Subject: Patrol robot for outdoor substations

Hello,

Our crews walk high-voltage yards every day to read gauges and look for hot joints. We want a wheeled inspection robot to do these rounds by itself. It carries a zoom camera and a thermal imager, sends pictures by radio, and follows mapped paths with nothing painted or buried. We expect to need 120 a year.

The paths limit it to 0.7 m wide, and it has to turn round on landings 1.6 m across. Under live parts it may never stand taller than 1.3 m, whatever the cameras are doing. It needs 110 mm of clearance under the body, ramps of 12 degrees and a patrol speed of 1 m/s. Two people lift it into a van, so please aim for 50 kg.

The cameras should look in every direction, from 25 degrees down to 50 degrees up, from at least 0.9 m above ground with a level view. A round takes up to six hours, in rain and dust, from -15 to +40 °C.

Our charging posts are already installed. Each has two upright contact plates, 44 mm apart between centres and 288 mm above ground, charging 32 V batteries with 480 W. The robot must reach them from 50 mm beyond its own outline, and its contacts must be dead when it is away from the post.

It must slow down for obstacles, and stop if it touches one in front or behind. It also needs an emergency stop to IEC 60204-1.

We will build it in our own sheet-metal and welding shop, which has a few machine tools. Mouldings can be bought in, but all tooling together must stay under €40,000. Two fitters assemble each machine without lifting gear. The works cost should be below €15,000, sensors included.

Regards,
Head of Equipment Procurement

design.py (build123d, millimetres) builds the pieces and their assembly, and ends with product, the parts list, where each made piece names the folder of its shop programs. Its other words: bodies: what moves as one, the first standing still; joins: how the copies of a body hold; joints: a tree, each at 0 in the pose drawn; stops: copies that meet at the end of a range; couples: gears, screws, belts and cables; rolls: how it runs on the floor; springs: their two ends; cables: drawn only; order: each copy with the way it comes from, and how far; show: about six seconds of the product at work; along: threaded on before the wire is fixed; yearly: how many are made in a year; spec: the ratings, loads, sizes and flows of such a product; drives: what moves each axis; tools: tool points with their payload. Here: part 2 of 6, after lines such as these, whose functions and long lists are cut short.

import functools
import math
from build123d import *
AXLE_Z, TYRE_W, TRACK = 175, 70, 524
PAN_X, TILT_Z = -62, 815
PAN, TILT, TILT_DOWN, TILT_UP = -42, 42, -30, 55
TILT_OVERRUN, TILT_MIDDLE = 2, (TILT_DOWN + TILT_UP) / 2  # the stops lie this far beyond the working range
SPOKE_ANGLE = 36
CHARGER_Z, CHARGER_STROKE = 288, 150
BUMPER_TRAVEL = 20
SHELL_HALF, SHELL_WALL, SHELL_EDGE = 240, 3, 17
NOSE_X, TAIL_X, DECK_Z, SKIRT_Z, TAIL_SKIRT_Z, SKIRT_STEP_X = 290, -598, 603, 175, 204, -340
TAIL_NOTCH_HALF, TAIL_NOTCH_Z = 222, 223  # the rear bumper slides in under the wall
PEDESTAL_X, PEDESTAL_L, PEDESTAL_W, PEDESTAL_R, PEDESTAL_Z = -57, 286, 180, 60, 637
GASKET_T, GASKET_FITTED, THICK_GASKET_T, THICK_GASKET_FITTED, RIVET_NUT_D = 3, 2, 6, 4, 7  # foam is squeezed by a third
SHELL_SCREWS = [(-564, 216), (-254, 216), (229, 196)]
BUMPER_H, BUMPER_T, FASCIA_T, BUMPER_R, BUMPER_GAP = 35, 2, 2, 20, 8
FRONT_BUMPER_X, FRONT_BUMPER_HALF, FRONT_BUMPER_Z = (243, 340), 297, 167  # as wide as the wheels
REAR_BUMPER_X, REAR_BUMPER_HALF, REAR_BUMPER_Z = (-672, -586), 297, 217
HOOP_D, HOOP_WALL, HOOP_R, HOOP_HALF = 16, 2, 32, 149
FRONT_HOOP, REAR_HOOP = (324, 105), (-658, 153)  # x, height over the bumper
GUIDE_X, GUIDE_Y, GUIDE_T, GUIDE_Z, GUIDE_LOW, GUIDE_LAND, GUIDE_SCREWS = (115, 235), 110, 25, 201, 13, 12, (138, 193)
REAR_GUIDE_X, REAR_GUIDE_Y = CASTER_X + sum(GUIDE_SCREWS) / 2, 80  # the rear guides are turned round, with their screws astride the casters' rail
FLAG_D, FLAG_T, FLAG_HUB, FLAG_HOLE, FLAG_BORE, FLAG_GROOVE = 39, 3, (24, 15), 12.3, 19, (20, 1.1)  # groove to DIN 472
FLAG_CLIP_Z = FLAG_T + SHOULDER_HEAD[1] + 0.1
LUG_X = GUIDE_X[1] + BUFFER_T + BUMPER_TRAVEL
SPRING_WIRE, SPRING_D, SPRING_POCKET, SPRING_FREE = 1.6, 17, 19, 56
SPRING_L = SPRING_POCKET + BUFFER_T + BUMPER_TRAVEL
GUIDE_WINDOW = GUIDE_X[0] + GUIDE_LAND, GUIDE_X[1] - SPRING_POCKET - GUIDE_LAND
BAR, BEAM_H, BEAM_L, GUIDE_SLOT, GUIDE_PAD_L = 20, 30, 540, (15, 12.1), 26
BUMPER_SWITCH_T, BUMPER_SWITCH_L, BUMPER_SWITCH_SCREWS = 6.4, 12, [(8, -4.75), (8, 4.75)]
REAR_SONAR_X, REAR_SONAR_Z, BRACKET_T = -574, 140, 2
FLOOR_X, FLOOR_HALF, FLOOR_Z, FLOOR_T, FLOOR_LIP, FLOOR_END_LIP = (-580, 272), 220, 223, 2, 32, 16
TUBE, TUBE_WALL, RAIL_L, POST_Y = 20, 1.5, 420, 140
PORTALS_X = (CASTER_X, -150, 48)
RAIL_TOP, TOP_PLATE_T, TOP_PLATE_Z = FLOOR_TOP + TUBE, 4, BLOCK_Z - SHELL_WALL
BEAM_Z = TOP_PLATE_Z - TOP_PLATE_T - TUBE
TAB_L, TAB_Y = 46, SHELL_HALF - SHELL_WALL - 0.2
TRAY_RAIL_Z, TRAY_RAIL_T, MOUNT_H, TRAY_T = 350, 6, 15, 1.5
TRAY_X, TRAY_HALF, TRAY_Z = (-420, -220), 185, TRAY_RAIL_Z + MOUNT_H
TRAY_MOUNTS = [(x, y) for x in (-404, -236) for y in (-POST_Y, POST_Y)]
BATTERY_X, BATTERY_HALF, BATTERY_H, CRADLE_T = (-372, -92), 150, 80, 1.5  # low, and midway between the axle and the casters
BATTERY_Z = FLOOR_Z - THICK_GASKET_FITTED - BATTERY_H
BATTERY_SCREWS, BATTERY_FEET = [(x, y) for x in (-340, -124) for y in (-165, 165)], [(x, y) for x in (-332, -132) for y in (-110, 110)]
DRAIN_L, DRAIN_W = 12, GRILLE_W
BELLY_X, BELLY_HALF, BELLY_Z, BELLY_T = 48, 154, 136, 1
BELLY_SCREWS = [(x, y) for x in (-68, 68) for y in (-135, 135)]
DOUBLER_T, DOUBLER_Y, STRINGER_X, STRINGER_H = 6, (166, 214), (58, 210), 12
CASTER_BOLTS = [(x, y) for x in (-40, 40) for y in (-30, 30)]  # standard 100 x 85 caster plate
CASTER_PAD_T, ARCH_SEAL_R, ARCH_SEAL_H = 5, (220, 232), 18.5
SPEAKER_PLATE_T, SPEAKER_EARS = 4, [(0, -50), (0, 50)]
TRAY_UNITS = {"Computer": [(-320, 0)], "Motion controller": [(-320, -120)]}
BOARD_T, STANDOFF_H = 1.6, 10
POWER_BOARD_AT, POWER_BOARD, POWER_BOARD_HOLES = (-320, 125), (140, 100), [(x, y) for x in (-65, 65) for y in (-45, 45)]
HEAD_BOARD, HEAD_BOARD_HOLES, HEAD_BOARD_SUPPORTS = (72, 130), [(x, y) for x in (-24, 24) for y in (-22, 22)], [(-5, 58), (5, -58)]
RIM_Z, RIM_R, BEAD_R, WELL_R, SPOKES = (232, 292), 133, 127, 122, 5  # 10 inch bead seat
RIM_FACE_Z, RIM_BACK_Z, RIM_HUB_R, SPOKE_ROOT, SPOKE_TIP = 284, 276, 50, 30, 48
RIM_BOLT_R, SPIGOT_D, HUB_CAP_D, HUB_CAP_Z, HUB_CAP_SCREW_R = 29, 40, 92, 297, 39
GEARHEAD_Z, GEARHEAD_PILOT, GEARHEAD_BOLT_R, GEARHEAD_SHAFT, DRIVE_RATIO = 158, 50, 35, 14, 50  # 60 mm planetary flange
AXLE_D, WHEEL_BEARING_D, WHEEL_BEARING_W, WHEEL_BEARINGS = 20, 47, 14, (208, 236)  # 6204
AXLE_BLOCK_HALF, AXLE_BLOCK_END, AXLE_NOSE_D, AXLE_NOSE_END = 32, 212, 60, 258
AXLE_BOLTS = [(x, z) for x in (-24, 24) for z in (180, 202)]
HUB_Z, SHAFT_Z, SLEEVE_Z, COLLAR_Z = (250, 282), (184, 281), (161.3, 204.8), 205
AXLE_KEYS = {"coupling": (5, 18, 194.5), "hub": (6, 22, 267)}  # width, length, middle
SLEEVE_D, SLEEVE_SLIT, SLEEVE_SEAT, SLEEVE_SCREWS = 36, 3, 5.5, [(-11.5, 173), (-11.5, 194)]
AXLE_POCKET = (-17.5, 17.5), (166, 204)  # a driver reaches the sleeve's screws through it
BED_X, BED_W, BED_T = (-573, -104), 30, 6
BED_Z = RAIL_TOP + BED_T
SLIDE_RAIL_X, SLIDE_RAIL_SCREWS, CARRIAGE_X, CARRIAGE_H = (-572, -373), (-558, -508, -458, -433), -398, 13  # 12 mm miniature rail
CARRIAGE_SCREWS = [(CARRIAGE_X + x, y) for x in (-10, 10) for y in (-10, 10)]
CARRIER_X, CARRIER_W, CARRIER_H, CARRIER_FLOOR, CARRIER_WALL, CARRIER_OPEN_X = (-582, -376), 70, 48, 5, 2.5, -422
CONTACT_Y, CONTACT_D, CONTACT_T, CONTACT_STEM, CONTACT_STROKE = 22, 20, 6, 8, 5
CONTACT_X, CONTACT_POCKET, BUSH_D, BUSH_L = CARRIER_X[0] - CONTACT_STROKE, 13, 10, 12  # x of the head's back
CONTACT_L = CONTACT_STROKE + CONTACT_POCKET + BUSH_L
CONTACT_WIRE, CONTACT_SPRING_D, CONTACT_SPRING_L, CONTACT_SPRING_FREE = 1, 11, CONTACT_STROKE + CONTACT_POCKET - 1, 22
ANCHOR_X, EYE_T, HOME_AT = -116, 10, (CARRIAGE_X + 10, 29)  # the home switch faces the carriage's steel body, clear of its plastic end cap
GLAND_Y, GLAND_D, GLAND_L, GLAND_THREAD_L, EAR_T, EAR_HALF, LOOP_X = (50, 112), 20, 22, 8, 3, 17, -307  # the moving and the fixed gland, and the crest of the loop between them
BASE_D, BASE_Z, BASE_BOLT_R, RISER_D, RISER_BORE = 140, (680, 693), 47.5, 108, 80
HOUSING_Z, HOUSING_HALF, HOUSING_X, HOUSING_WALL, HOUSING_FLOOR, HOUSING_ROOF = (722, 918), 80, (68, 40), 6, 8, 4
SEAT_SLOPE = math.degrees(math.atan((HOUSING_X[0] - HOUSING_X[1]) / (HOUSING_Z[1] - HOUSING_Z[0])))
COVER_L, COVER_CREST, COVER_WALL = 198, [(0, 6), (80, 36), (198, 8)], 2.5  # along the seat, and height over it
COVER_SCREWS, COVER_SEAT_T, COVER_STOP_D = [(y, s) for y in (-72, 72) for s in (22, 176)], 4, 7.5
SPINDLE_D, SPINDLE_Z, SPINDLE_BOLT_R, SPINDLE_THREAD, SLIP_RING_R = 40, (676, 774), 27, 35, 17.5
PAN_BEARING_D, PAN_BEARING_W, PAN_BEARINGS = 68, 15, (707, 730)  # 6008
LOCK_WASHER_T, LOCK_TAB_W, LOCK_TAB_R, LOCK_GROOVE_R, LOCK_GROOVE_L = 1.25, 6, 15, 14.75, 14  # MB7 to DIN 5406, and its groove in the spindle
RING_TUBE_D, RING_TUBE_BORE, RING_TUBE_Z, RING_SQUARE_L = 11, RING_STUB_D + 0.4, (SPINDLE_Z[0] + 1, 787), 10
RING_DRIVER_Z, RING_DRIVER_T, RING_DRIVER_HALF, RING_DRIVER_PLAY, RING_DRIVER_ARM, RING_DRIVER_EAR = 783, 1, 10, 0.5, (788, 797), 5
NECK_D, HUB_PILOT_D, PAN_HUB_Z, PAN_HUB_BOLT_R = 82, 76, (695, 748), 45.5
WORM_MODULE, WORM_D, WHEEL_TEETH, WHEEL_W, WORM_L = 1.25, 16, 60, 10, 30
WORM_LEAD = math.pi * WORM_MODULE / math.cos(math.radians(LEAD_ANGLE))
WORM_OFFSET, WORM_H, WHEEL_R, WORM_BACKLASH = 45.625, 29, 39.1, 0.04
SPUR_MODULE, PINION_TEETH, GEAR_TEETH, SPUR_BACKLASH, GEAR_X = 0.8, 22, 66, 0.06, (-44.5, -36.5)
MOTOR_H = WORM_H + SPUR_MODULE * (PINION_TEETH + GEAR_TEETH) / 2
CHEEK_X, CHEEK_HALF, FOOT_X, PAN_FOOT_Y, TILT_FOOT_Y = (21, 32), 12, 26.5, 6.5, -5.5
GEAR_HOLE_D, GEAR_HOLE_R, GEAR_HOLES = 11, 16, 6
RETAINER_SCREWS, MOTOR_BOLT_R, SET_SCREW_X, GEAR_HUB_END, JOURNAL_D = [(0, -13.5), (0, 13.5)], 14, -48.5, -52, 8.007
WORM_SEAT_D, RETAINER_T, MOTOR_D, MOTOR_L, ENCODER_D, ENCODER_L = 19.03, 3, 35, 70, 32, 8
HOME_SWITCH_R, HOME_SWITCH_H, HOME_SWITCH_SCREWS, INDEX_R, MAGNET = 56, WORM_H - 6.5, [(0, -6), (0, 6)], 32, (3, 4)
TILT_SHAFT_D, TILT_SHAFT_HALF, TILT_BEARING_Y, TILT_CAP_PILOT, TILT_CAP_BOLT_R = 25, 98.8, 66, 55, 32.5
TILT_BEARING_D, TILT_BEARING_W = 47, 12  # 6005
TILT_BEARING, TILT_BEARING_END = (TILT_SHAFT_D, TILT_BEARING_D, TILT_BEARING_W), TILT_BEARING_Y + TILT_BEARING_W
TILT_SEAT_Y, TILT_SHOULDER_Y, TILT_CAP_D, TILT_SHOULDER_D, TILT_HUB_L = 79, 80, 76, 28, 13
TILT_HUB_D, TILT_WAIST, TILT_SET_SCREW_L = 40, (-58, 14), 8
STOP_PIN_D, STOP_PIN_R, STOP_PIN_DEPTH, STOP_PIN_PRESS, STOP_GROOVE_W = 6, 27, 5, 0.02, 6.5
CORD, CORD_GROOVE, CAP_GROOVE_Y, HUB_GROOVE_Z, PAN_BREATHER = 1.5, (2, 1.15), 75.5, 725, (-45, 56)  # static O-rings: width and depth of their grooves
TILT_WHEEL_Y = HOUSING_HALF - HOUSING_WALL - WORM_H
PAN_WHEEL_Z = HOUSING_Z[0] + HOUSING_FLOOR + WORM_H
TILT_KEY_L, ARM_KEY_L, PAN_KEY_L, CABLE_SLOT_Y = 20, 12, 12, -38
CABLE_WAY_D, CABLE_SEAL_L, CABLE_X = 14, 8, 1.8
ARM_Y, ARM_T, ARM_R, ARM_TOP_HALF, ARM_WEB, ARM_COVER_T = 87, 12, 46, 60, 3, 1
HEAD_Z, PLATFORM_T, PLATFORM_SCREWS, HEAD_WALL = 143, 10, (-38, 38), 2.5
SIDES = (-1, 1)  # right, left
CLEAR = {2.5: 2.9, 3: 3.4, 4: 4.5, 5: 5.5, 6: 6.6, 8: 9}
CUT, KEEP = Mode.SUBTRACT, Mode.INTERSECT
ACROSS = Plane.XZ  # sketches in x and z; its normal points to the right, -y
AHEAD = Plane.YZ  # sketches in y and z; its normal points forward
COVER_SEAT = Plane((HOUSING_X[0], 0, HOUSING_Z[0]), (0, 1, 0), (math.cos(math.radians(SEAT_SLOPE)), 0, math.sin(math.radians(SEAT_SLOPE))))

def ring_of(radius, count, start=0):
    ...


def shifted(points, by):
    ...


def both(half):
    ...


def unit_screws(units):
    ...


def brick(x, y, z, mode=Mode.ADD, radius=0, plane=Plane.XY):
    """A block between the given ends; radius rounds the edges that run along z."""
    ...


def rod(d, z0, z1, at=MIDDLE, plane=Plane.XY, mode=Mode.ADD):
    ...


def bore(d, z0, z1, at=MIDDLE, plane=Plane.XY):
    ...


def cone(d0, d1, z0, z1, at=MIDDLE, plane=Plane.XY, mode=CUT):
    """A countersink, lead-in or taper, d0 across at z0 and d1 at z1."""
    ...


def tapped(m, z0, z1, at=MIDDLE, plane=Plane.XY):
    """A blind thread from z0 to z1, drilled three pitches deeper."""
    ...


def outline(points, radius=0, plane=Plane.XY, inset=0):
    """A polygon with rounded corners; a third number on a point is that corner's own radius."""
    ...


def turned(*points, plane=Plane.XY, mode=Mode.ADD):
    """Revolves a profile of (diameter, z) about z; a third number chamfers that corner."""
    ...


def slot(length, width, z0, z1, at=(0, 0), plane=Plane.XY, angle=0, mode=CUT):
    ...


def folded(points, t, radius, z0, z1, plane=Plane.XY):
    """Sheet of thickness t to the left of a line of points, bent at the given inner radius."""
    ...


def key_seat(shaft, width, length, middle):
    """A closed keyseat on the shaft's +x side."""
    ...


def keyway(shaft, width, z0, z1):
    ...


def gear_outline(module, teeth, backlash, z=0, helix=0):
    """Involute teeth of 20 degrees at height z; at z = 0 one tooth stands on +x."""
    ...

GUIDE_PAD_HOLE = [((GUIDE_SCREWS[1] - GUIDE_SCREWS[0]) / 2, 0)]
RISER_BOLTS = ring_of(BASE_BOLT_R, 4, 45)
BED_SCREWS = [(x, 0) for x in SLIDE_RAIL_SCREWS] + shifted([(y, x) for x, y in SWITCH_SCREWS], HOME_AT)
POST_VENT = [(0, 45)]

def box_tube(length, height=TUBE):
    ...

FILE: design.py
def make_cross_rail():
    return box_tube(RAIL_L)


def make_post():
    with BuildPart() as p:
        add(box_tube(BEAM_Z - RAIL_TOP))
        bore(4, 0, TUBE, POST_VENT, AHEAD)  # vents the welded tube
    return p.part


def make_top_beam():
    return box_tube(2 * POST_Y + TUBE + 10)


def make_top_plate():
    """Ties the three portals together, and carries the mast, the head's riser and the shell's roof under the column's gasket."""
    back, front = PORTALS_X[0] - 32, PORTALS_X[2] + 20
    side = [(back, 101), (-390, 101), (-350, 45), (-220, 45), (-170, 66), (front, 66)]
    with BuildPart() as p:
        extrude(outline([(x, -y) for x, y in side] + side[::-1], 10), TOP_PLATE_T)
        brick((-460, -180), both(26), (0, TOP_PLATE_T), CUT, 20)
        brick((-474, -400), both(44), (0, TOP_PLATE_T), CUT, 12)
        brick((2, 34), both(46), (0, TOP_PLATE_T), CUT, 12)
        bore(12, 0, TOP_PLATE_T, [(ANCHOR_X, 0)])  # lets a driver down to the push rod's eye
        bore(64, 0, TOP_PLATE_T, [(PAN_X, 0)])
        bore(CLEAR[6], 0, TOP_PLATE_T, shifted(RISER_BOLTS, (PAN_X, 0)))
    return p.part


def make_roof_pillar():
    """Holds the pedestal up under the pan base's gasket, whatever the cold does to the shell's walls."""
    return box_tube(PEDESTAL_Z - SHELL_WALL - TOP_PLATE_Z)


def shell_tab(width, height, screw_z):
    """Hangs under the floor's edge; z runs outward to the shell's wall."""
    with BuildPart() as p:
        brick(both(width / 2), (-height, 0), (-TAB_L, 0))
        tapped(5, 0, -14, [(0, screw_z - FLOOR_Z)])
    return p.part


def make_shell_tab():
    return shell_tab(BAR, BAR, SHELL_SCREWS[0][1])


def make_front_tab():
    return shell_tab(12, 35, SHELL_SCREWS[2][1])  # narrow, to pass the wheel arch


def make_guide_pad():
    """Welded in pairs astride the casters' rail; takes a knock on the rear bumper into it."""
    with BuildPart() as p:
        brick((TUBE / 2, TUBE / 2 + GUIDE_PAD_L), both(BAR / 2), (0, STRINGER_H))
        bore(CLEAR[6], 0, STRINGER_H, GUIDE_PAD_HOLE)
    return p.part


def make_tray_rail():
    with BuildPart() as p:
        brick((PORTALS_X[0] + TUBE / 2, PORTALS_X[1] - TUBE / 2), both(TUBE / 2), (-TRAY_RAIL_T, 0))
        bore(5, -TRAY_RAIL_T, 0, [(x, 0) for x, y in TRAY_MOUNTS if y > 0])
    return p.part


def make_slide_bed():
    """Its ear carries the home switch beside the carriage."""
    (back, front), half, (x, y) = BED_X, BED_W / 2, HOME_AT
    with BuildPart() as p:
        extrude(outline([(back, -half), (front, -half), (front, half), (x + 10, half, 4), (x + 10, y + 13, 4), (x - 10, y + 13, 4), (x - 10, half, 4), (back, half)]), BED_T)
        bore(3, 0, BED_T, BED_SCREWS)
    return p.part


def make_rod_anchor():
    height = CHARGER_Z - EYE_T / 2 - BED_Z
    with BuildPart() as p:
        rod(20, 0, height)
        tapped(6, height, height - 13)
    return p.part


def make_gland_bracket():
    """Welded behind the left rear post; holds the fixed end of the charging leads' loop."""
    with BuildPart() as p:
        brick((GLAND_Y[1] - EAR_HALF, POST_Y + TUBE / 2), both(EAR_HALF), (0, EAR_T), radius=3)
        bore(GLAND_D + 0.5, 0, EAR_T, [(GLAND_Y[1], 0)])
    return p.part


def make_speaker_plate():
    with BuildPart() as p:
        extrude(outline([(-16, -60), (50, -60), (50, 48), (22, 48), (12, 60), (-16, 60)], 4), SPEAKER_PLATE_T)
        bore(4, 0, SPEAKER_PLATE_T, SPEAKER_EARS)
        slot(76, 20, 0, SPEAKER_PLATE_T, angle=90)
    return p.part


def make_battery_tray():
    """Hangs under the floor on four screws; the battery's feet stand in its holes, and the windows are its grips."""
    half, foot, depth, middle = BATTERY_HALF + 2, BATTERY_SCREWS[-1][1] + 11, BATTERY_Z - FLOOR_Z, sum(BATTERY_X) / 2
    with BuildPart() as p:
        folded([(foot, 0), (half, 0), (half, depth), (-half, depth), (-half, 0), (-foot, 0)], CRADLE_T, 2, *BATTERY_X, AHEAD)
        bore(CLEAR[6], -CRADLE_T, 0, BATTERY_SCREWS)
        bore(21, depth - CRADLE_T, depth, BATTERY_FEET)
        brick((middle - 75, middle + 75), (depth + 20, -20), both(foot), CUT, 15, ACROSS)
    return p.part


def make_battery_pad():
    """Holds the battery down in its tray, and keeps spray from the plugs on its top, which drains by a gap at the rear."""
    with BuildPart() as p:
        brick((BATTERY_X[0] + 2, BATTERY_X[1] - 2), both(BATTERY_HALF - 2), (0, THICK_GASKET_T), radius=8)
        brick((BATTERY_X[0] + 14, BATTERY_X[1] - 14), both(BATTERY_HALF - 14), (0, THICK_GASKET_T), CUT, 4)
        brick((BATTERY_X[0], sum(BATTERY_X) / 2), both(DRAIN_L / 2), (0, THICK_GASKET_T), CUT)
    return p.part


def make_sonar_bracket():
    """Hangs under the tail, so that the sonar's lobe, 15 degrees up, passes beneath the fascia, which begins at 20."""
    height = REAR_SONAR_Z - FLOOR_Z
    with BuildPart() as p:
        folded([(REAR_SONAR_X + 24, 0), (REAR_SONAR_X, 0), (REAR_SONAR_X, height - 16)], BRACKET_T, BRACKET_T, -18, 18, ACROSS)
        bore(18.5, REAR_SONAR_X, REAR_SONAR_X + BRACKET_T, [(0, height)], AHEAD)
    return p.part


def make_belly_pan():
    """Guards both gearmotors from stones."""
    foot, depth = BELLY_SCREWS[-1][0] + 10, BELLY_Z - FLOOR_Z
    with BuildPart() as p:
        folded([(foot, 0), (BELLY_X - BELLY_T, 0), (BELLY_X - BELLY_T, depth + BELLY_T), (BELLY_T - BELLY_X, depth + BELLY_T), (BELLY_T - BELLY_X, 0), (-foot, 0)], BELLY_T, 2, -BELLY_HALF, BELLY_HALF, ACROSS)
        bore(CLEAR[4], -BELLY_T, 0, BELLY_SCREWS)
    return p.part


def make_tray():
    with BuildPart() as p:
        folded([(TRAY_X[0], 16), (TRAY_X[0], 0), (TRAY_X[1], 0), (TRAY_X[1], 16)], TRAY_T, TRAY_T, -TRAY_HALF, TRAY_HALF, ACROSS)
        bore(CLEAR[5], 0, TRAY_T, TRAY_MOUNTS)
        bore(CLEAR[4], 0, TRAY_T, unit_screws(TRAY_UNITS))
        bore(4.2, 0, TRAY_T, shifted(POWER_BOARD_HOLES, POWER_BOARD_AT))
        for x, y in (TRAY_UNITS["Computer"][0], POWER_BOARD_AT):
            brick((x - 48, x + 48), (y - 34, y + 34), (0, TRAY_T), CUT, 12)
    return p.part


def make_caster_pad():
    with BuildPart() as p:
        brick(both(60), both(45), (0, CASTER_PAD_T), radius=8)
        bore(CLEAR[8], 0, CASTER_PAD_T, CASTER_BOLTS)
        bore(50, 0, CASTER_PAD_T)
    return p.part


def bare_board(size, holes):
    with BuildPart() as p:
        brick(both(size[0] / 2), both(size[1] / 2), (0, BOARD_T))
        bore(3.2, 0, BOARD_T, holes)
    return p.part


def make_power_board():
    return bare_board(POWER_BOARD, POWER_BOARD_HOLES)


# ---------------------------------------------------------------- Bumpers


def make_front_bumper_plate():
    (back, front), half, gap = FRONT_BUMPER_X, FRONT_BUMPER_HALF, NOSE_X + BUMPER_GAP
    side = [(front, half, BUMPER_R + FASCIA_T), (back, half, 2), (back, half - 24, 2), (gap - 16, half - 24, 8), (gap, half - 50, 8)]
    with BuildPart() as p:
        extrude(outline(side + [(x, -y, r) for x, y, r in side[::-1]]), -BUMPER_T)
        bore(6, -BUMPER_T, 0, [(FRONT_HOOP[0], s * HOOP_HALF) for s in SIDES])  # vents the hoop
    return p.part


def make_rear_bumper_plate():
    """Its middle slides under the rear wall; it is cut back round the shell's corners."""
    (back, front), half, corner, wing, tongue = REAR_BUMPER_X, REAR_BUMPER_HALF, TAIL_X - BUMPER_TRAVEL - 4, SHELL_HALF + 7, TAIL_NOTCH_HALF - BUMPER_GAP
    side = [(back, half, BUMPER_R + FASCIA_T), (front, half, 2), (front, wing, 2), (corner, wing, 20), (corner, tongue, 6), (TAIL_X - 2, tongue, 6)]
    with BuildPart() as p:
        extrude(outline(side + [(x, -y, r) for x, y, r in side[::-1]]), -BUMPER_T)
        bore(6, -BUMPER_T, 0, [(REAR_HOOP[0], s * HOOP_HALF) for s in SIDES])  # vents the hoop
    return p.part


def fascia(x_open, x_closed, half):
    with BuildPart() as p:
        folded([(x_open, -half), (x_closed, -half), (x_closed, half), (x_open, half)][:: 1 if x_closed > x_open else -1], FASCIA_T, BUMPER_R, -BUMPER_H, -BUMPER_T)
    return p.part


def make_front_fascia():
    return fascia(*FRONT_BUMPER_X, FRONT_BUMPER_HALF)


def make_rear_fascia():
    return fascia(*REAR_BUMPER_X[::-1], REAR_BUMPER_HALF)


def hoop(height):
    top = height - HOOP_D / 2
    with BuildPart() as p:
        with BuildLine(AHEAD):
            FilletPolyline((-HOOP_HALF, 0), (-HOOP_HALF, top), (HOOP_HALF, top), (HOOP_HALF, 0), radius=HOOP_R)
        with BuildSketch():
            with Locations((0, -HOOP_HALF)):
                Circle(HOOP_D / 2)
                Circle(HOOP_D / 2 - HOOP_WALL, mode=CUT)
        sweep()
    return p.part


def make_front_hoop():
    return hoop(FRONT_HOOP[1])


def make_rear_hoop():
    return hoop(REAR_HOOP[1])


HOOP_VENTS = [(0, BEAM_L / 2 + s * HOOP_HALF) for s in SIDES]


def make_bumper_beam():
    """Lies under the hoop's feet, and spreads a knock to both lugs."""
    with BuildPart() as p:
        add(box_tube(BEAM_L, BEAM_H))
        bore(6, -BEAM_H, 0, HOOP_VENTS, ACROSS)
    return p.part


def lug_side():
    top = FRONT_BUMPER_Z - BUMPER_T - GUIDE_Z
    front = FRONT_HOOP[0] - TUBE / 2
    return outline([(LUG_X, top - BAR), (front, top - BAR), (front, top), (LUG_X + BAR, top, 6.5), (LUG_X + BAR, 12), (LUG_X, 12)], plane=ACROSS)


def make_front_lug():
    """Rises behind the skirt to the shoulder bolt, which lies midway between the fascia and the hoop's top."""
    with BuildPart() as p:
        extrude(lug_side(), BAR / 2, both=True)
        bore(10, LUG_X, LUG_X + BAR, plane=AHEAD)
    return p.part


def make_rear_lug():
    """Reaches from the beam to its shoulder bolt."""
    with BuildPart() as p:
        brick((LUG_X, REAR_GUIDE_X - REAR_HOOP[0] - TUBE / 2), both(BAR / 2), both(BAR / 2))
        tapped(10, LUG_X, LUG_X + BAR, plane=AHEAD)
    return p.part


def make_bumper_guide():
    """Hangs under the floor. The shoulder bolt slides in two lands 101 over all, so that a push on the hoop can't cock it; their level slots let a knock on one corner swivel the bumper."""
    (back, front), top = GUIDE_X, FLOOR_Z - GUIDE_Z
    with BuildPart() as p:
        brick(GUIDE_X, both(GUIDE_T / 2), (-GUIDE_LOW, top))
        brick(GUIDE_WINDOW, both(GUIDE_T / 2), (-GUIDE_LOW, top - GUIDE_LAND), CUT)
        slot(*GUIDE_SLOT, back, front, plane=AHEAD)
        bore(SPRING_POCKET, front - SPRING_POCKET, front, plane=AHEAD)
        bore(6, 0, top, [(x, 0) for x in GUIDE_SCREWS])
        tapped(2.5, -GUIDE_LOW, 4.5 - GUIDE_LOW, shifted(BUMPER_SWITCH_SCREWS, (back, 0)))
    return p.part


def make_bumper_flag():
    """The switch's target, and the bumper's outer stop. A circlip shuts the shoulder bolt's head in its cup, so the bolt drives it both ways."""
    (hub, length), (groove, width) = FLAG_HUB, FLAG_GROOVE
    with BuildPart() as p:
        turned((FLAG_HOLE, 0, 0.3), (FLAG_D, 0, 0.3), (FLAG_D, FLAG_T, 0.3), (hub, FLAG_T), (hub, length, 0.3), (FLAG_BORE, length, 0.3),
               (FLAG_BORE, FLAG_CLIP_Z + width), (groove, FLAG_CLIP_Z + width), (groove, FLAG_CLIP_Z), (FLAG_BORE, FLAG_CLIP_Z), (FLAG_BORE, FLAG_T), (FLAG_HOLE, FLAG_T))
    return p.part


def make_bumper_spring():  # 22 N at rest, 67 N at the buffer
    return sleeve(SPRING_D - 2 * SPRING_WIRE, SPRING_D, SPRING_L)


# ---------------------------------------------------------------- Wheel drive

GEARHEAD_SCREWS, RIM_BOLTS, HUB_CAP_SCREWS = ring_of(GEARHEAD_BOLT_R, 4, 45), ring_of(RIM_BOLT_R, SPOKES), ring_of(HUB_CAP_SCREW_R, 4, 27)
HUB_THREADS = ring_of(RIM_BOLT_R, SPOKES, SPOKE_ANGLE)


def sleeve(inside, outside, length, edge=0):
    with BuildPart() as p:
        turned(*[(d, z, edge) if edge else (d, z) for d, z in ((inside, 0), (outside, 0), (outside, length), (inside, length))])
    return p.part


def rim_windows(z):
    """The five openings between the spokes at height z; they widen inward by their draft."""
    grow = (RIM_Z[1] - z) * math.tan(math.radians(2))
    with BuildSketch(Plane.XY.offset(z)) as s:
        Circle(WELL_R - 1.5 + grow)
        Circle(RIM_HUB_R - grow, mode=CUT)
        with PolarLocations(0, SPOKES):
            add(outline([(RIM_HUB_R - 10, -SPOKE_ROOT / 2 + grow), (RIM_R - 6, -SPOKE_TIP / 2 + grow), (RIM_R - 6, SPOKE_TIP / 2 - grow), (RIM_HUB_R - 10, SPOKE_ROOT / 2 - grow)]), mode=CUT)
        fillet(s.vertices(), 4 + grow)
    return s.faces()


def cut_rim_windows(z0, z1):
    for low in rim_windows(z0):
        loft([Pos(0, 0, z0 - low.center().Z) * low, min((Pos(0, 0, z1 - f.center().Z) * f for f in rim_windows(z1)), key=lambda f: math.dist(tuple(f.center())[:2], tuple(low.center())[:2]))], mode=CUT)


def rim_blank():
    inner, outer = RIM_Z
    with BuildPart() as p:
        turned((SPIGOT_D + 0.05, RIM_BACK_Z, 0.5), (2 * WELL_R + 4, RIM_BACK_Z, 3), (2 * WELL_R + 4, inner, 1), (2 * RIM_R, inner, 1), (2 * RIM_R, inner + 5), (2 * BEAD_R, inner + 5), (2 * BEAD_R, outer - 5),
               (2 * RIM_R, outer - 5), (2 * RIM_R, outer, 1.5), (2 * WELL_R + 4, outer), (2 * WELL_R - 2, RIM_FACE_Z + 1), (2 * RIM_HUB_R + 20, RIM_FACE_Z), (SPIGOT_D + 0.05, RIM_FACE_Z, 0.5))
    return p.part


def make_rim():
    """A five-spoke casting, turned all over but for its windows."""
    with BuildPart() as p:
        add(rim_blank())
        cut_rim_windows(RIM_BACK_Z - 4, RIM_Z[1])
        bore(CLEAR[6], RIM_BACK_Z, RIM_FACE_Z, RIM_BOLTS)
        bore(3, RIM_BACK_Z, RIM_FACE_Z, HUB_CAP_SCREWS)
    return p.part


def make_hub_cap():
    with BuildPart() as p:
        turned((0, HUB_CAP_Z - 3), (70, HUB_CAP_Z - 3), (70, RIM_FACE_Z, 0.5), (HUB_CAP_D, RIM_FACE_Z, 0.5), (HUB_CAP_D, HUB_CAP_Z, 2), (0, HUB_CAP_Z))
        bore(CLEAR[3], RIM_FACE_Z, HUB_CAP_Z, HUB_CAP_SCREWS)
        bore(6, HUB_CAP_Z - 4, HUB_CAP_Z, HUB_CAP_SCREWS)
    return p.part


def make_wheel_hub():
    inner, outer = HUB_Z
    with BuildPart() as p:
        turned((AXLE_D, inner, 0.5), (30, inner, 0.8), (30, RIM_BACK_Z - 8), (74, RIM_BACK_Z - 8, 0.5), (74, RIM_BACK_Z, 0.5), (SPIGOT_D, RIM_BACK_Z), (SPIGOT_D, outer, 1), (AXLE_D, outer, 0.5))
        keyway(AXLE_D, 6, inner, outer)
        bore(6, RIM_BACK_Z - 8, RIM_BACK_Z, HUB_THREADS)
    return p.part


def make_half_shaft():
    inner, outer = SHAFT_Z
    seat, slide, small = AXLE_D + 0.01, AXLE_D - 0.02, GEARHEAD_SHAFT - 0.02  # k5 under the bearings, a sliding fit in the hub and the sleeve
    with BuildPart() as p:
        turned((0, inner), (small, inner, 0.5), (small, COLLAR_Z), (26, COLLAR_Z), (26, WHEEL_BEARINGS[0]), (seat, WHEEL_BEARINGS[0]), (seat, HUB_Z[0]), (slide, HUB_Z[0] + 0.5), (slide, outer, 0.8), (0, outer))
        key_seat(GEARHEAD_SHAFT, *AXLE_KEYS["coupling"])
        key_seat(AXLE_D, *AXLE_KEYS["hub"])
        tapped(8, outer, outer - 16)
    return p.part


def make_bearing_spacer():
    return sleeve(AXLE_D + 0.2, 26, WHEEL_BEARINGS[1] - WHEEL_BEARINGS[0] - WHEEL_BEARING_W, 0.3)


def make_coupling_sleeve():
    """A rigid clamp coupling: one screw across the slit grips each shaft with about 35 N m, and the keys take what is over."""
    (inner, outer), r = SLEEVE_Z, SLEEVE_D / 2
    with BuildPart() as p:
        turned((GEARHEAD_SHAFT, inner, 0.5), (SLEEVE_D, inner, 0.5), (SLEEVE_D, outer, 0.5), (GEARHEAD_SHAFT, outer, 0.5))
        keyway(GEARHEAD_SHAFT, 5, inner, outer)
        brick((-r, 0), both(SLEEVE_SLIT / 2), SLEEVE_Z, CUT)
        for x, z in SLEEVE_SCREWS:  # the seats are open to the side
            slot(r + 11, 11, -r, -SLEEVE_SEAT, (x - r / 2, z), ACROSS)
        bore(CLEAR[6], -r, 0, SLEEVE_SCREWS, ACROSS)
        bore(6, 0, r, SLEEVE_SCREWS, ACROSS)
    return p.part


def axle_block():
    half, top = AXLE_BLOCK_HALF, FLOOR_Z - AXLE_Z
    return outline([(-half, -half, 6), (half, -half, 6), (half, top), (-half, top)], plane=Plane.XY.offset(GEARHEAD_Z))


def make_axle_housing():
    """Takes the gearhead's spigot at one end and both wheel bearings from the other; y is up."""
    top, clip = FLOOR_Z - AXLE_Z, WHEEL_BEARINGS[0] + WHEEL_BEARING_W
    with BuildPart() as p:
        extrude(axle_block(), AXLE_BLOCK_END - GEARHEAD_Z)
        rod(AXLE_NOSE_D, AXLE_BLOCK_END, AXLE_NOSE_END)
        turned((0, GEARHEAD_Z), (GEARHEAD_PILOT + 1, GEARHEAD_Z), (GEARHEAD_PILOT, GEARHEAD_Z + 0.5), (GEARHEAD_PILOT, GEARHEAD_Z + 4), (41, GEARHEAD_Z + 4), (41, WHEEL_BEARINGS[0]), (WHEEL_BEARING_D, WHEEL_BEARINGS[0]),
               (WHEEL_BEARING_D, clip), (49.5, clip), (49.5, clip + 1.85), (WHEEL_BEARING_D, clip + 1.85), (WHEEL_BEARING_D, AXLE_NOSE_END - 0.5), (WHEEL_BEARING_D + 1, AXLE_NOSE_END), (0, AXLE_NOSE_END), mode=CUT)  # groove to DIN 472
        brick(*AXLE_POCKET, (-top, -8), CUT, 6.5, ACROSS)
        tapped(5, GEARHEAD_Z, GEARHEAD_Z + 12, GEARHEAD_SCREWS)
        tapped(6, -top, 14 - top, AXLE_BOLTS, ACROSS)
    return p.part


# ---------------------------------------------------------------- Charging slide


CONTACTS = [(s * CONTACT_Y, CHARGER_Z) for s in SIDES]


def make_contact_carrier():
    """An insulating tube, smooth and closed over all that passes the port's seal. Its open tail has the push rod's boss, and an ear for the leads' gland."""
    (nose, tail), low, half, wall = CARRIER_X, BED_Z + CARRIAGE_H, CARRIER_W / 2, CARRIER_WALL
    seat, high, ear = nose + CONTACT_POCKET, low + CARRIER_H, GLAND_Y[0] + EAR_HALF
    with BuildPart() as p:
        brick(both(half), (low, high), CARRIER_X, radius=2, plane=AHEAD)
        chamfer(p.edges().group_by(Axis.X)[0], 1)
        brick(both(half - wall), (low + wall, high - wall), (nose + 4, CARRIER_OPEN_X), CUT, 1, AHEAD)
        brick((CARRIER_OPEN_X, tail), (wall - half, half), (low + CARRIER_FLOOR, high), CUT)
        extrude(outline([(CARRIER_OPEN_X + 8, half - wall), (tail, half - wall), (tail, ear), (tail - EAR_T, ear)], plane=Plane.XY.offset(low)), CARRIER_FLOOR)
        brick((half - wall, ear), (low, CHARGER_Z + EAR_HALF), (tail - EAR_T, tail), plane=AHEAD)
        bore(GLAND_D + 0.5, tail - EAR_T, tail, [(GLAND_Y[0], CHARGER_Z)], AHEAD)
        rod(18, nose, seat + BUSH_L, CONTACTS, AHEAD)
        bore(CONTACT_POCKET, nose, seat, CONTACTS, AHEAD)
        bore(BUSH_D + 0.3, seat, seat + BUSH_L, CONTACTS, AHEAD)
        bore(7.2, nose, nose + 4, [(0, CHARGER_Z)], AHEAD)
        bore(3, low, low + wall, [(seat, 0)])  # drain
        rod(16, low, CHARGER_Z - EYE_T / 2, [(CARRIAGE_X, 0)])
        bore(7, CHARGER_Z - EYE_T / 2 - 12, CHARGER_Z, [(CARRIAGE_X, 0)])
        bore(CLEAR[3], low, low + CARRIER_FLOOR, CARRIAGE_SCREWS)
    return p.part


def make_contact():
    """A plunger; z = 0 is the back of its head, and its lead is screwed to the stem's end."""
    with BuildPart() as p:
        turned((0, -CONTACT_T), (CONTACT_D, -CONTACT_T, 2), (CONTACT_D, 0), (CONTACT_STEM - 0.05, 0), (CONTACT_STEM - 0.05, CONTACT_L, 0.5), (0, CONTACT_L))
        tapped(4, CONTACT_L, CONTACT_L - 9)
    return p.part


def make_contact_spring():  # 10 N at rest, 20 N pressed home
    return sleeve(CONTACT_SPRING_D - 2 * CONTACT_WIRE, CONTACT_SPRING_D, CONTACT_SPRING_L)


# ---------------------------------------------------------------- Pan unit


SPINDLE_SCREWS, PAN_HUB_SCREWS, SLIP_RING_SCREWS = ring_of(SPINDLE_BOLT_R, 4), ring_of(PAN_HUB_BOLT_R, 4, 45), ring_of(SLIP_RING_R, 3, 60)
SPINDLE_SHOULDER = PAN_WHEEL_Z + WHEEL_W / 2 - 3  # the thread's relief lies inside the wheel, so the lock washer is centred on the thread
PAN_KEY_Z = PAN_WHEEL_Z + (WHEEL_W - PAN_KEY_L) / 2 - 0.2

def make_riser():
    low, high = TOP_PLATE_Z, BASE_Z[0]
    with BuildPart() as p:
        turned((RISER_BORE, low, 0.5), (RISER_D, low, 0.5), (RISER_D, low + 10), (RISER_BORE + 5, low + 10), (RISER_BORE + 5, high - 10), (RISER_D, high - 10), (RISER_D, high, 0.5), (RISER_BORE, high, 0.5))
        bore(6, low, low + 10, RISER_BOLTS)
        bore(6, high - 10, high, RISER_BOLTS)
    return p.part


def make_pan_base():
    low, high = BASE_Z
    with BuildPart() as p:
        turned((64, SPINDLE_Z[0], 0.5), (RISER_BORE - 0.06, SPINDLE_Z[0], 0.8), (RISER_BORE - 0.06, low), (BASE_D, low, 0.5), (BASE_D, high, 1), (48, high), (48, PAN_BEARINGS[0], 0.8), (SPINDLE_D + 0.04, PAN_BEARINGS[0], 0.3),
               (SPINDLE_D + 0.04, SPINDLE_Z[0] + 6, 0.8), (64, SPINDLE_Z[0] + 6))
        bore(CLEAR[6], low, high, RISER_BOLTS)
        tapped(4, SPINDLE_Z[0] + 6, SPINDLE_Z[0] + 13, SPINDLE_SCREWS)
    return p.part


def make_spindle():
    """Stands fast on the base; the housing turns round it, the slip ring hangs under it and the rotor's wires rise through it."""
    (low, high), top = SPINDLE_Z, SPINDLE_SHOULDER
    with BuildPart() as p:
        turned((28, low, 0.5), (63, low, 0.5), (63, low + 6), (SPINDLE_D - 0.01, low + 6), (SPINDLE_D - 0.01, top, 0.5), (32.6, top), (32.6, top + 3), (SPINDLE_THREAD, top + 3), (SPINDLE_THREAD, high, 1), (25, high, 1), (25, 738), (28, 736))
        key_seat(SPINDLE_D, 6, 40, PAN_KEY_Z - PAN_KEY_L / 2 + 20)  # open at the top, so that the key drops in
        slot(2 * LOCK_GROOVE_L, LOCK_TAB_W, LOCK_GROOVE_R, SPINDLE_D, (0, high), AHEAD, 90)  # takes the lock washer's inner tab
        bore(CLEAR[4], low, low + 6, SPINDLE_SCREWS)
        tapped(3, low, low + 6, SLIP_RING_SCREWS)
    return p.part


def cord_groove(d, z):
    """Corners of the groove for a static O-ring in a spigot that fits a bore d."""
    width, depth = CORD_GROOVE
    return (d - 0.04, z), (d - 2 * depth, z), (d - 2 * depth, z + width), (d - 0.04, z + width)


def make_pan_hub():
    """The neck under the housing: it holds both pan bearings and the seal, and sheds rain."""
    low, high = PAN_HUB_Z
    flange, seat, clip = HOUSING_Z[0] - 4, PAN_BEARINGS[1] + PAN_BEARING_W, PAN_BEARINGS[0]
    with BuildPart() as p:
        turned((PAN_BEARING_D, low, 0.8), (NECK_D, low, 0.5), (NECK_D, flange), (100, flange), (100, HOUSING_Z[0]), (HUB_PILOT_D - 0.04, HOUSING_Z[0]), *cord_groove(HUB_PILOT_D, HUB_GROOVE_Z), (HUB_PILOT_D - 0.04, high, 0.8),
               (61, high, 0.3), (61, seat), (PAN_BEARING_D, seat), (PAN_BEARING_D, clip), (71, clip), (71, clip - 2.65), (PAN_BEARING_D, clip - 2.65))  # groove to DIN 472
        bore(CLEAR[4], flange, HOUSING_Z[0], PAN_HUB_SCREWS)
    return p.part


def make_pan_outer_spacer():
    return sleeve(61, PAN_BEARING_D - 0.1, PAN_BEARINGS[1] - PAN_BEARINGS[0] - PAN_BEARING_W, 0.3)


def make_pan_inner_spacer():
    return sleeve(SPINDLE_D + 0.1, 48, PAN_BEARINGS[1] - PAN_BEARINGS[0] - PAN_BEARING_W, 0.3)


def make_pan_wheel_spacer():
    return sleeve(SPINDLE_D + 0.1, 48, 4, 0.3)


def make_slip_ring_tube():
    """Bonded on the slip ring's rotor, which it turns from above the spindle; the leads rise inside it untwisted."""
    (low, high), half = RING_TUBE_Z, RING_TUBE_D / 2
    with BuildPart() as p:
        brick(both(half), both(half), (high - RING_SQUARE_L, high), radius=1)
        chamfer(p.edges().group_by(Axis.Z)[-1], 0.5)
        rod(RING_TUBE_D - 0.2, low, high - RING_SQUARE_L)
        bore(RING_TUBE_BORE, low, high)
        for z, way in ((low, 1), (high, -1)):
            cone(RING_TUBE_BORE + 0.6, RING_TUBE_BORE, z, z + way * 0.3)
    return p.part


def make_slip_ring_driver():
    """Held by two of the pan motor's screws; the tube's square floats in its eye, so that it takes torque only."""
    face, half, (low, high), edge = CHEEK_X[1], RING_DRIVER_HALF, RING_DRIVER_ARM, RING_DRIVER_EAR
    screws = [(WORM_OFFSET - y, HOUSING_Z[0] + HOUSING_FLOOR + MOTOR_H + x) for x, y in MOTOR_SCREWS[:2]]
    (x, top), (_, foot) = screws
    back, eye = face + RING_DRIVER_T, both(RING_TUBE_D / 2 + RING_DRIVER_PLAY)
    arm = [(half, low, 0), (x - edge, low), (x - edge, foot - edge), (x + edge, foot - edge), (x + edge, top + edge), (x - edge, top + edge), (x - edge, high), (half, high, 0)]
    with BuildPart() as p:
        folded([(-half, RING_DRIVER_Z), (back, RING_DRIVER_Z), (back, high)], RING_DRIVER_T, RING_DRIVER_T, -half, half, AHEAD)
        extrude(outline(arm, 2, ACROSS.offset(-face)), RING_DRIVER_T, dir=(0, 1, 0))
        brick(eye, eye, (RING_DRIVER_Z, RING_DRIVER_Z + RING_DRIVER_T), CUT, 0.5)
        bore(CLEAR[3], -back, -face, screws, ACROSS)
    return p.part


def housing_section():
    """The extruded frame of the pan housing in y and z, with four ribs for the covers' screws."""
    (low, high), half, inner = HOUSING_Z, HOUSING_HALF, HOUSING_HALF - HOUSING_WALL
    floor, roof = low + HOUSING_FLOOR, high - HOUSING_ROOF
    ribs = [low + s * math.cos(math.radians(SEAT_SLOPE)) - 1 for y, s in COVER_SCREWS if y > 0]
    side = [(inner, floor, 2), *[p for z in ribs for p in ((inner, z - 5.5, 1), (inner - 6.5, z - 5.5, 2), (inner - 6.5, z + 5.5, 2), (inner, z + 5.5, 1))], (inner, roof, 3)]
    with BuildSketch() as s:
        add(outline([(-half, low), (half, low), (half, high), (-half, high)], 7))
        add(outline(side + [(-y, z, r) for y, z, r in side[::-1]]), mode=CUT)
    return s.sketch


PAN_CARRIER_SCREWS = [(WORM_OFFSET + PAN_FOOT_Y, y) for y in both(FOOT_X)]
TILT_CARRIER_SCREWS = [(-WORM_OFFSET - TILT_FOOT_Y, TILT_Z + z) for z in both(FOOT_X)]
PAN_SWITCH_SCREWS = [(y, -HOME_SWITCH_R) for x, y in HOME_SWITCH_SCREWS]
TILT_SWITCH_SCREWS = [(y, TILT_Z + HOME_SWITCH_R) for x, y in HOME_SWITCH_SCREWS]
TILT_CAP_SCREWS = ring_of(TILT_CAP_BOLT_R, 4, 45)
TILT_WALL_THREADS = shifted(ring_of(TILT_CAP_BOLT_R, 4, 45 + TILT_MIDDLE), (0, TILT_Z))  # they turn the stop pins to the middle of the range
BACK_SEAT = Plane(Rot(0, 0, 180) * COVER_SEAT.location)


def make_pan_housing():
    (low, high), (foot, top), half = HOUSING_Z, HOUSING_X, HOUSING_HALF
    with BuildPart() as p:
        extrude(AHEAD * housing_section(), foot, both=True)
        extrude(outline([(-foot, low), (foot, low), (top, high), (-top, high)], plane=ACROSS), half, both=True, mode=KEEP)
        bore(HUB_PILOT_D, low, low + HOUSING_FLOOR)
        cone(HUB_PILOT_D + 1.4, HUB_PILOT_D, low, low + 0.7)
        bore(12, low, low + HOUSING_FLOOR, [PAN_BREATHER])  # M12 x 1.5
        bore(4, low, low + HOUSING_FLOOR, PAN_HUB_SCREWS)
        bore(CLEAR[4], low, low + HOUSING_FLOOR, PAN_CARRIER_SCREWS)
        bore(CLEAR[3], low, low + HOUSING_FLOOR, PAN_SWITCH_SCREWS)
        bore(TILT_CAP_PILOT, -half, half, [(0, TILT_Z)], ACROSS)
        for s in SIDES:  # the caps' seats are faced, so that the extrusion's width does not reach the bearings
            bore(TILT_CAP_D + 1, s * TILT_SEAT_Y, s * half, [(0, TILT_Z)], ACROSS)
            cone(TILT_CAP_PILOT + 1.4, TILT_CAP_PILOT, s * TILT_SEAT_Y, s * (TILT_SEAT_Y - 0.7), [(0, TILT_Z)], ACROSS)
        bore(4, -half, half, TILT_WALL_THREADS, ACROSS)
        bore(CLEAR[4], -half, 0, TILT_CARRIER_SCREWS, ACROSS)
        bore(CLEAR[3], -half, 0, TILT_SWITCH_SCREWS, ACROSS)
        bore(4.2, high - HOUSING_ROOF, high, HEAD_BOARD_HOLES)
        for seat in (COVER_SEAT, BACK_SEAT):
            tapped(4, 0, -10, COVER_SCREWS, seat)
    return p.part


def pan_cover_form(inset=0):
    """The faceted lid, with z up from its seat; with an inset, the room under it and between its bosses."""
    plan = lambda z: outline([(-HOUSING_HALF, 0), (HOUSING_HALF, 0), (HOUSING_HALF, COVER_L), (-HOUSING_HALF, COVER_L)], 7, Plane.XY.offset(z), inset + z * math.tan(math.radians(1.5)))
    (s0, z0), (s1, z1), (s2, z2) = COVER_CREST
    with BuildPart() as p:
        loft([plan(0), plan(40)])
        extrude(outline([(s0 - 8, -10), (s0 - 8, z0 - 3), (s1, z1, 14), (s2 + 8, z2 - 2), (s2 + 8, -10)], plane=AHEAD, inset=inset), HOUSING_HALF + 1, both=True, mode=KEEP)
        for s in SIDES:  # side facets
            split(bisect_by=Plane((s * (HOUSING_HALF - 0.5), 40, 8), z_dir=(s * 0.9, -0.06, 0.42)).offset(-inset), keep=Keep.BOTTOM)
        if inset:
            cone(12.5, 14, 0, 40, COVER_SCREWS)
    return p.part


def make_pan_cover():
    with BuildPart() as p:
        add(pan_cover_form())
        add(pan_cover_form(COVER_WALL), mode=CUT)
        cone(COVER_STOP_D - 0.1, COVER_STOP_D, -GASKET_FITTED, 0, COVER_SCREWS, mode=Mode.ADD)  # stops set the gasket's squeeze
        cone(CLEAR[4], CLEAR[4] + 0.2, -GASKET_FITTED, COVER_SEAT_T, COVER_SCREWS)
        cone(8, 9.2, COVER_SEAT_T, 40, COVER_SCREWS)
    return p.part


def make_cover_gasket():
    with BuildPart() as p:
        brick(both(HOUSING_HALF - 0.3), (0.3, COVER_L - 0.3), (0, GASKET_T), radius=7)
        brick(both(HOUSING_HALF - HOUSING_WALL), (HOUSING_FLOOR, COVER_L - 5), (0, GASKET_T), CUT, 3)
        rod(14, 0, GASKET_T, COVER_SCREWS)
        bore(COVER_STOP_D + 0.2, 0, GASKET_T, COVER_SCREWS)
    return p.part


def make_head_board():
    return bare_board(HEAD_BOARD, HEAD_BOARD_HOLES)


# ---------------------------------------------------------------- Worm drive, the same for pan and tilt


CARRIER_FEET = [(x, y) for x in both(FOOT_X) for y in (PAN_FOOT_Y, TILT_FOOT_Y)]
CARRIER_WAIST, CARRIER_TOP = 6, MOTOR_H + 17
MOTOR_SCREWS = ring_of(MOTOR_BOLT_R, 4, 45)


def carrier_side():
    inner, outer = CHEEK_X
    return outline([(-outer, 0), (outer, 0), (outer, WORM_H + 13), (inner, WORM_H + 13), (inner, 8, 4.5), (-inner, 8, 4.5), (-inner, CARRIER_TOP), (-outer, CARRIER_TOP)], plane=ACROSS)


def carrier_end():
    side = [(CHEEK_HALF, 0, 0), (CHEEK_HALF, WORM_H + 17, 7), (17, WORM_H + 23, 3), (17, CARRIER_TOP, 4)]
    return outline(side + [(-y, z, r) for y, z, r in side[::-1]], plane=AHEAD)


def make_worm_carrier():
    """x lies along the worm, y points away from its wheel and z up from the wall that carries it."""
    inner, outer = CHEEK_X
    with BuildPart() as p:
        extrude(carrier_side(), 20, both=True)
        extrude(carrier_end(), outer, both=True, mode=KEEP)
        brick(both(inner), (-20, -CARRIER_WAIST), (0, WORM_H), CUT)  # clears the pan hub
        bore(WORM_SEAT_D, -outer, outer - 4, [(0, WORM_H)], AHEAD)  # 698 bearings, set in retaining compound
        cone(WORM_SEAT_D + 1, WORM_SEAT_D, -outer, 0.5 - outer, [(0, WORM_H)], AHEAD)
        bore(15, 0, outer, [(0, WORM_H)], AHEAD)
        bore(20, -outer, -inner, [(0, MOTOR_H)], AHEAD)
        bore(CLEAR[3], -outer, -inner, shifted(MOTOR_SCREWS, (0, MOTOR_H)), AHEAD)
        bore(3, -outer, -inner, shifted(RETAINER_SCREWS, (0, WORM_H)), AHEAD)
        tapped(4, 0, 9, CARRIER_FEET)
    return p.part


def make_worm():
    """Single start, right-handed; a groove faces +y at z = 0."""
    tip, root, flank = WORM_D / 2 + WORM_MODULE, WORM_D / 2 - 1.25 * WORM_MODULE, math.tan(math.radians(20))
    gap = lambda r: WORM_LEAD / 4 + (r - WORM_D / 2) * flank
    near, far, half = 6 - CHEEK_X[1], CHEEK_X[1] - 10, WORM_L / 2
    groove = outline([(root, -gap(root)), (tip + 0.3, -gap(tip + 0.3)), (tip + 0.3, gap(tip + 0.3)), (root, gap(root))], plane=ACROSS)
    turn = Solid.sweep(groove.face(), Edge.make_helix(WORM_LEAD, WORM_LEAD, root), is_frenet=True)
    with BuildPart() as p:
        turned((0, GEAR_HUB_END), (7.98, GEAR_HUB_END, 0.5), (7.98, -CHEEK_X[1] - 0.5), (JOURNAL_D, -CHEEK_X[1]), (JOURNAL_D, near), (11, near), (11, -half), (2 * tip, -half, 1.5), (2 * tip, half, 1.5), (11, half), (11, far),
               (JOURNAL_D, far), (JOURNAL_D, far + 6, 0.5), (0, far + 6))
        for k in range(-5, 5):
            add(Pos(0, 0, (k - 0.25) * WORM_LEAD) * turn, mode=CUT)
        brick((3.3, 5), both(4), (SET_SCREW_X - 3, SET_SCREW_X + 3), CUT)  # flat for the set screw
    return p.part


def wheel_flank(r, z, way):
    """How far the worm's thread sweeps from the middle of a tooth gap, as an angle, at radius r and height z."""
    pitch, swept = WHEEL_TEETH * WORM_LEAD / math.tau, []
    for a in (k / 1000 for k in range(-300, 301)):
        across = WORM_OFFSET - r * math.cos(a)
        height = math.hypot(across, z) - WORM_D / 2
        if height < 1.3 * WORM_MODULE:
            half = WORM_LEAD / 4 - height * math.tan(math.radians(20)) + WORM_BACKLASH / 2
            middle = WORM_LEAD * math.atan2(z, across) / math.tau
            swept.append(way * (a - (r * math.sin(a) - middle) / pitch) + half / pitch)
    return way * max(swept)


@functools.cache
def worm_teeth():
    """Hobbed, with a throat: root, flanks and tips wrap the worm, so that the teeth bear along lines."""
    step, sections = math.tau / WHEEL_TEETH, []
    for z in (WHEEL_W * k / 4 for k in range(-2, 3)):
        root, throat = (WORM_OFFSET - math.sqrt((WORM_D / 2 + k * WORM_MODULE) ** 2 - z**2) for k in (1.25, -1))
        radii = root, (root + min(throat, WHEEL_R)) / 2, min(throat, WHEEL_R)
        behind, ahead = ([(r, wheel_flank(r, z, way)) for r in radii] for way in SIDES)
        edges = []
        for k in range(WHEEL_TEETH):
            up, down, after = ([(r * math.cos(a + n * step), r * math.sin(a + n * step), z) for r, a in flank] for flank, n in ((ahead, k - 0.5), (behind, k + 0.5), (ahead, k + 0.5)))
            edges += [Edge.make_spline(up), Edge.make_line(up[2], down[2]), Edge.make_spline(down[::-1]), Edge.make_line(down[0], after[0])]
        sections.append(Wire(edges))
    return Solid.make_loft(sections)


def worm_wheel(shaft, key, hub_d, hub_l):
    """Its hub points to -z, toward the wall; a magnet in that face passes the home switch."""
    with BuildPart() as p:
        add(worm_teeth())
        rod(hub_d, -WHEEL_W / 2 - hub_l, -WHEEL_W / 2)
        turned((0, WHEEL_W / 2), (shaft + 1, WHEEL_W / 2), (shaft, WHEEL_W / 2 - 0.5), (shaft, 0.5 - WHEEL_W / 2 - hub_l), (shaft + 1, -WHEEL_W / 2 - hub_l), (0, -WHEEL_W / 2 - hub_l), mode=CUT)
        keyway(shaft, key, -WHEEL_W / 2 - hub_l, WHEEL_W / 2)
        bore(MAGNET[0] + 0.1, -WHEEL_W / 2, MAGNET[1] - WHEEL_W / 2, [(-INDEX_R, 0)])
    return p.part


def make_pan_wheel():
    return worm_wheel(SPINDLE_D + 0.05, 6, 54, 5)


TILT_SET_SCREWS = [Plane((0, 0, -(WHEEL_W + TILT_HUB_L) / 2), z_dir=way) for way in ((0, 1, 0), (-1, 0, 0))]


def make_tilt_wheel():
    """Two cup-point screws lock its hub on the shaft with about 35 N m, so that the key's play never shows."""
    with BuildPart() as p:
        add(worm_wheel(TILT_SHAFT_D + 0.02, 8, TILT_HUB_D, TILT_HUB_L))
        for plane in TILT_SET_SCREWS:
            bore(6, 0, TILT_HUB_D / 2, plane=plane)
    return p.part


def make_spur_gear():
    back, front = GEAR_X
    with BuildPart() as p:
        extrude(gear_outline(SPUR_MODULE, GEAR_TEETH, SPUR_BACKLASH, back), front - back, dir=(0, 0, 1))
        rod(18, GEAR_HUB_END, back)
        turned((0, front), (8.6, front), (8, front - 0.3), (8, GEAR_HUB_END + 0.3), (8.6, GEAR_HUB_END), (0, GEAR_HUB_END), mode=CUT)
        bore(4, 0, 9, [(0, SET_SCREW_X)], AHEAD)
        bore(GEAR_HOLE_D, back, front, ring_of(GEAR_HOLE_R, GEAR_HOLES, 30))
    return p.part


def make_pinion():
    back, front = GEAR_X[0] - 0.5, GEAR_X[1] + 0.5
    with BuildPart() as p:
        extrude(gear_outline(SPUR_MODULE, PINION_TEETH, SPUR_BACKLASH, back), front - back, dir=(0, 0, 1))
        rod(14, GEAR_HUB_END, back)
        turned((0, front), (5.6, front), (5, front - 0.3), (5, GEAR_HUB_END + 0.3), (5.6, GEAR_HUB_END), (0, GEAR_HUB_END), mode=CUT)
        bore(4, 0, 9, [(0, SET_SCREW_X)], AHEAD)
    return p.part


def make_bearing_retainer():
    with BuildPart() as p:
        brick(both(CHEEK_HALF), both(18.5), (0, RETAINER_T), radius=6)
        bore(15, 0, RETAINER_T)
        bore(CLEAR[3], 0, RETAINER_T, RETAINER_SCREWS)
        cone(6.9, CLEAR[3], 0, 1.75, RETAINER_SCREWS)
    return p.part


# ---------------------------------------------------------------- Tilt unit

TILT_KEY_Y = TILT_WHEEL_Y + 7.5
ARM_KEY_Y = TILT_SHAFT_HALF - ARM_KEY_L / 2
TILT_KEY_SEATS = [(TILT_KEY_L, TILT_KEY_Y), *((2 * ARM_KEY_L, s * TILT_SHAFT_HALF) for s in SIDES)]
CABLE_SLOTS = [(36, 11, CABLE_SLOT_Y), (2 * ARM_KEY_L - 2, 8, -TILT_SHAFT_HALF)]
PLATFORM_HOLES = [(x, HEAD_Z - PLATFORM_T / 2) for x in PLATFORM_SCREWS]


def make_tilt_shaft():
    """z runs to the left. The keys lie on +x; the wires enter by a slot on -x and leave by the right end."""
    half, seat, slide, shoulder, outer = TILT_SHAFT_HALF, TILT_SHAFT_D + 0.01, TILT_SHAFT_D - 0.02, TILT_WHEEL_Y - WHEEL_W / 2, TILT_BEARING_END
    with BuildPart() as p:
        turned((CABLE_WAY_D, -half, 1), (slide, -half, 1), (slide, -outer - 0.5), (seat, -outer), (seat, -TILT_BEARING_Y), (TILT_SHOULDER_D, -TILT_BEARING_Y), (TILT_SHOULDER_D, shoulder),
               (seat, shoulder), (seat, outer), (slide, outer + 0.5), (slide, half, 1), (CABLE_WAY_D, half, 1))
        turned(*[(d, z) for d, zs in ((TILT_SHAFT_D, TILT_WAIST), (TILT_SHOULDER_D + 1, TILT_WAIST[::-1])) for z in zs], mode=CUT)
        for length, middle in TILT_KEY_SEATS:
            key_seat(TILT_SHAFT_D, 8, length, middle)
        for length, width, middle in CABLE_SLOTS:
            slot(length, width, -16, 0, (0, middle), AHEAD, 90)
    return p.part


def make_tilt_spacer():
    return sleeve(TILT_SHAFT_D + 0.1, 31, 3, 0.3)


def make_tilt_cap():
    """z runs outward from the housing's middle. The bearing slides in it, against a shim on the left and a wave spring on the right."""
    low, wall, shoulder, high = TILT_BEARING_Y, TILT_SEAT_Y, TILT_SHOULDER_Y, ARM_Y - 1
    with BuildPart() as p:
        turned((TILT_BEARING_D, low, 0.5), (TILT_CAP_PILOT - 0.04, low, 0.8), *cord_groove(TILT_CAP_PILOT, CAP_GROOVE_Y), (TILT_CAP_PILOT - 0.04, wall), (TILT_CAP_D, wall), (TILT_CAP_D, high, 0.5),
               (25.4, high, 0.3), (25.4, high - 1.5), (28.2, high - 1.5), (28.2, high - 4.15), (25.4, high - 4.15), (25.4, shoulder), (TILT_BEARING_D, shoulder))  # groove for an O-ring 25 x 2
        bore(CLEAR[4], wall, high, TILT_CAP_SCREWS)
        cone(9.2, CLEAR[4], high, high - 2.35, TILT_CAP_SCREWS)
        bore(STOP_PIN_D - STOP_PIN_PRESS, high - STOP_PIN_DEPTH, high, [(0, -STOP_PIN_R)])
    return p.part


def stop_groove():
    """The arc in an arm's inner face in which the cap's pin runs; its ends are the tilt's stops."""
    half = (TILT_UP - TILT_DOWN) / 2 + TILT_OVERRUN - math.degrees((STOP_GROOVE_W - STOP_PIN_D) / 2 / STOP_PIN_R)
    with BuildSketch() as s:
        with BuildLine():
            arc = CenterArc((0, 0), STOP_PIN_R, -90 - half, 2 * half)
        SlotArc(arc, STOP_GROOVE_W)
    return s.sketch


def arm_outline(inset=0, over=0):
    with BuildSketch() as s:
        Circle(ARM_R - inset)
        lean = math.asin((ARM_TOP_HALF - ARM_R) / HEAD_Z)
        x, y = (ARM_R - inset) * math.cos(lean), -(ARM_R - inset) * math.sin(lean)
        Polygon((-x, y), (x, y), (ARM_TOP_HALF - inset, HEAD_Z + over), (inset - ARM_TOP_HALF, HEAD_Z + over), align=None)
    return s.sketch


def arm_pocket():
    side = [(5, 0, 0), (5, 22, 4), (39, 22, 8), (48, HEAD_Z + 9, 0)]
    return outline(side + [(-x, y, r) for x, y, r in side[::-1]], plane=Plane.XY.offset(ARM_WEB))
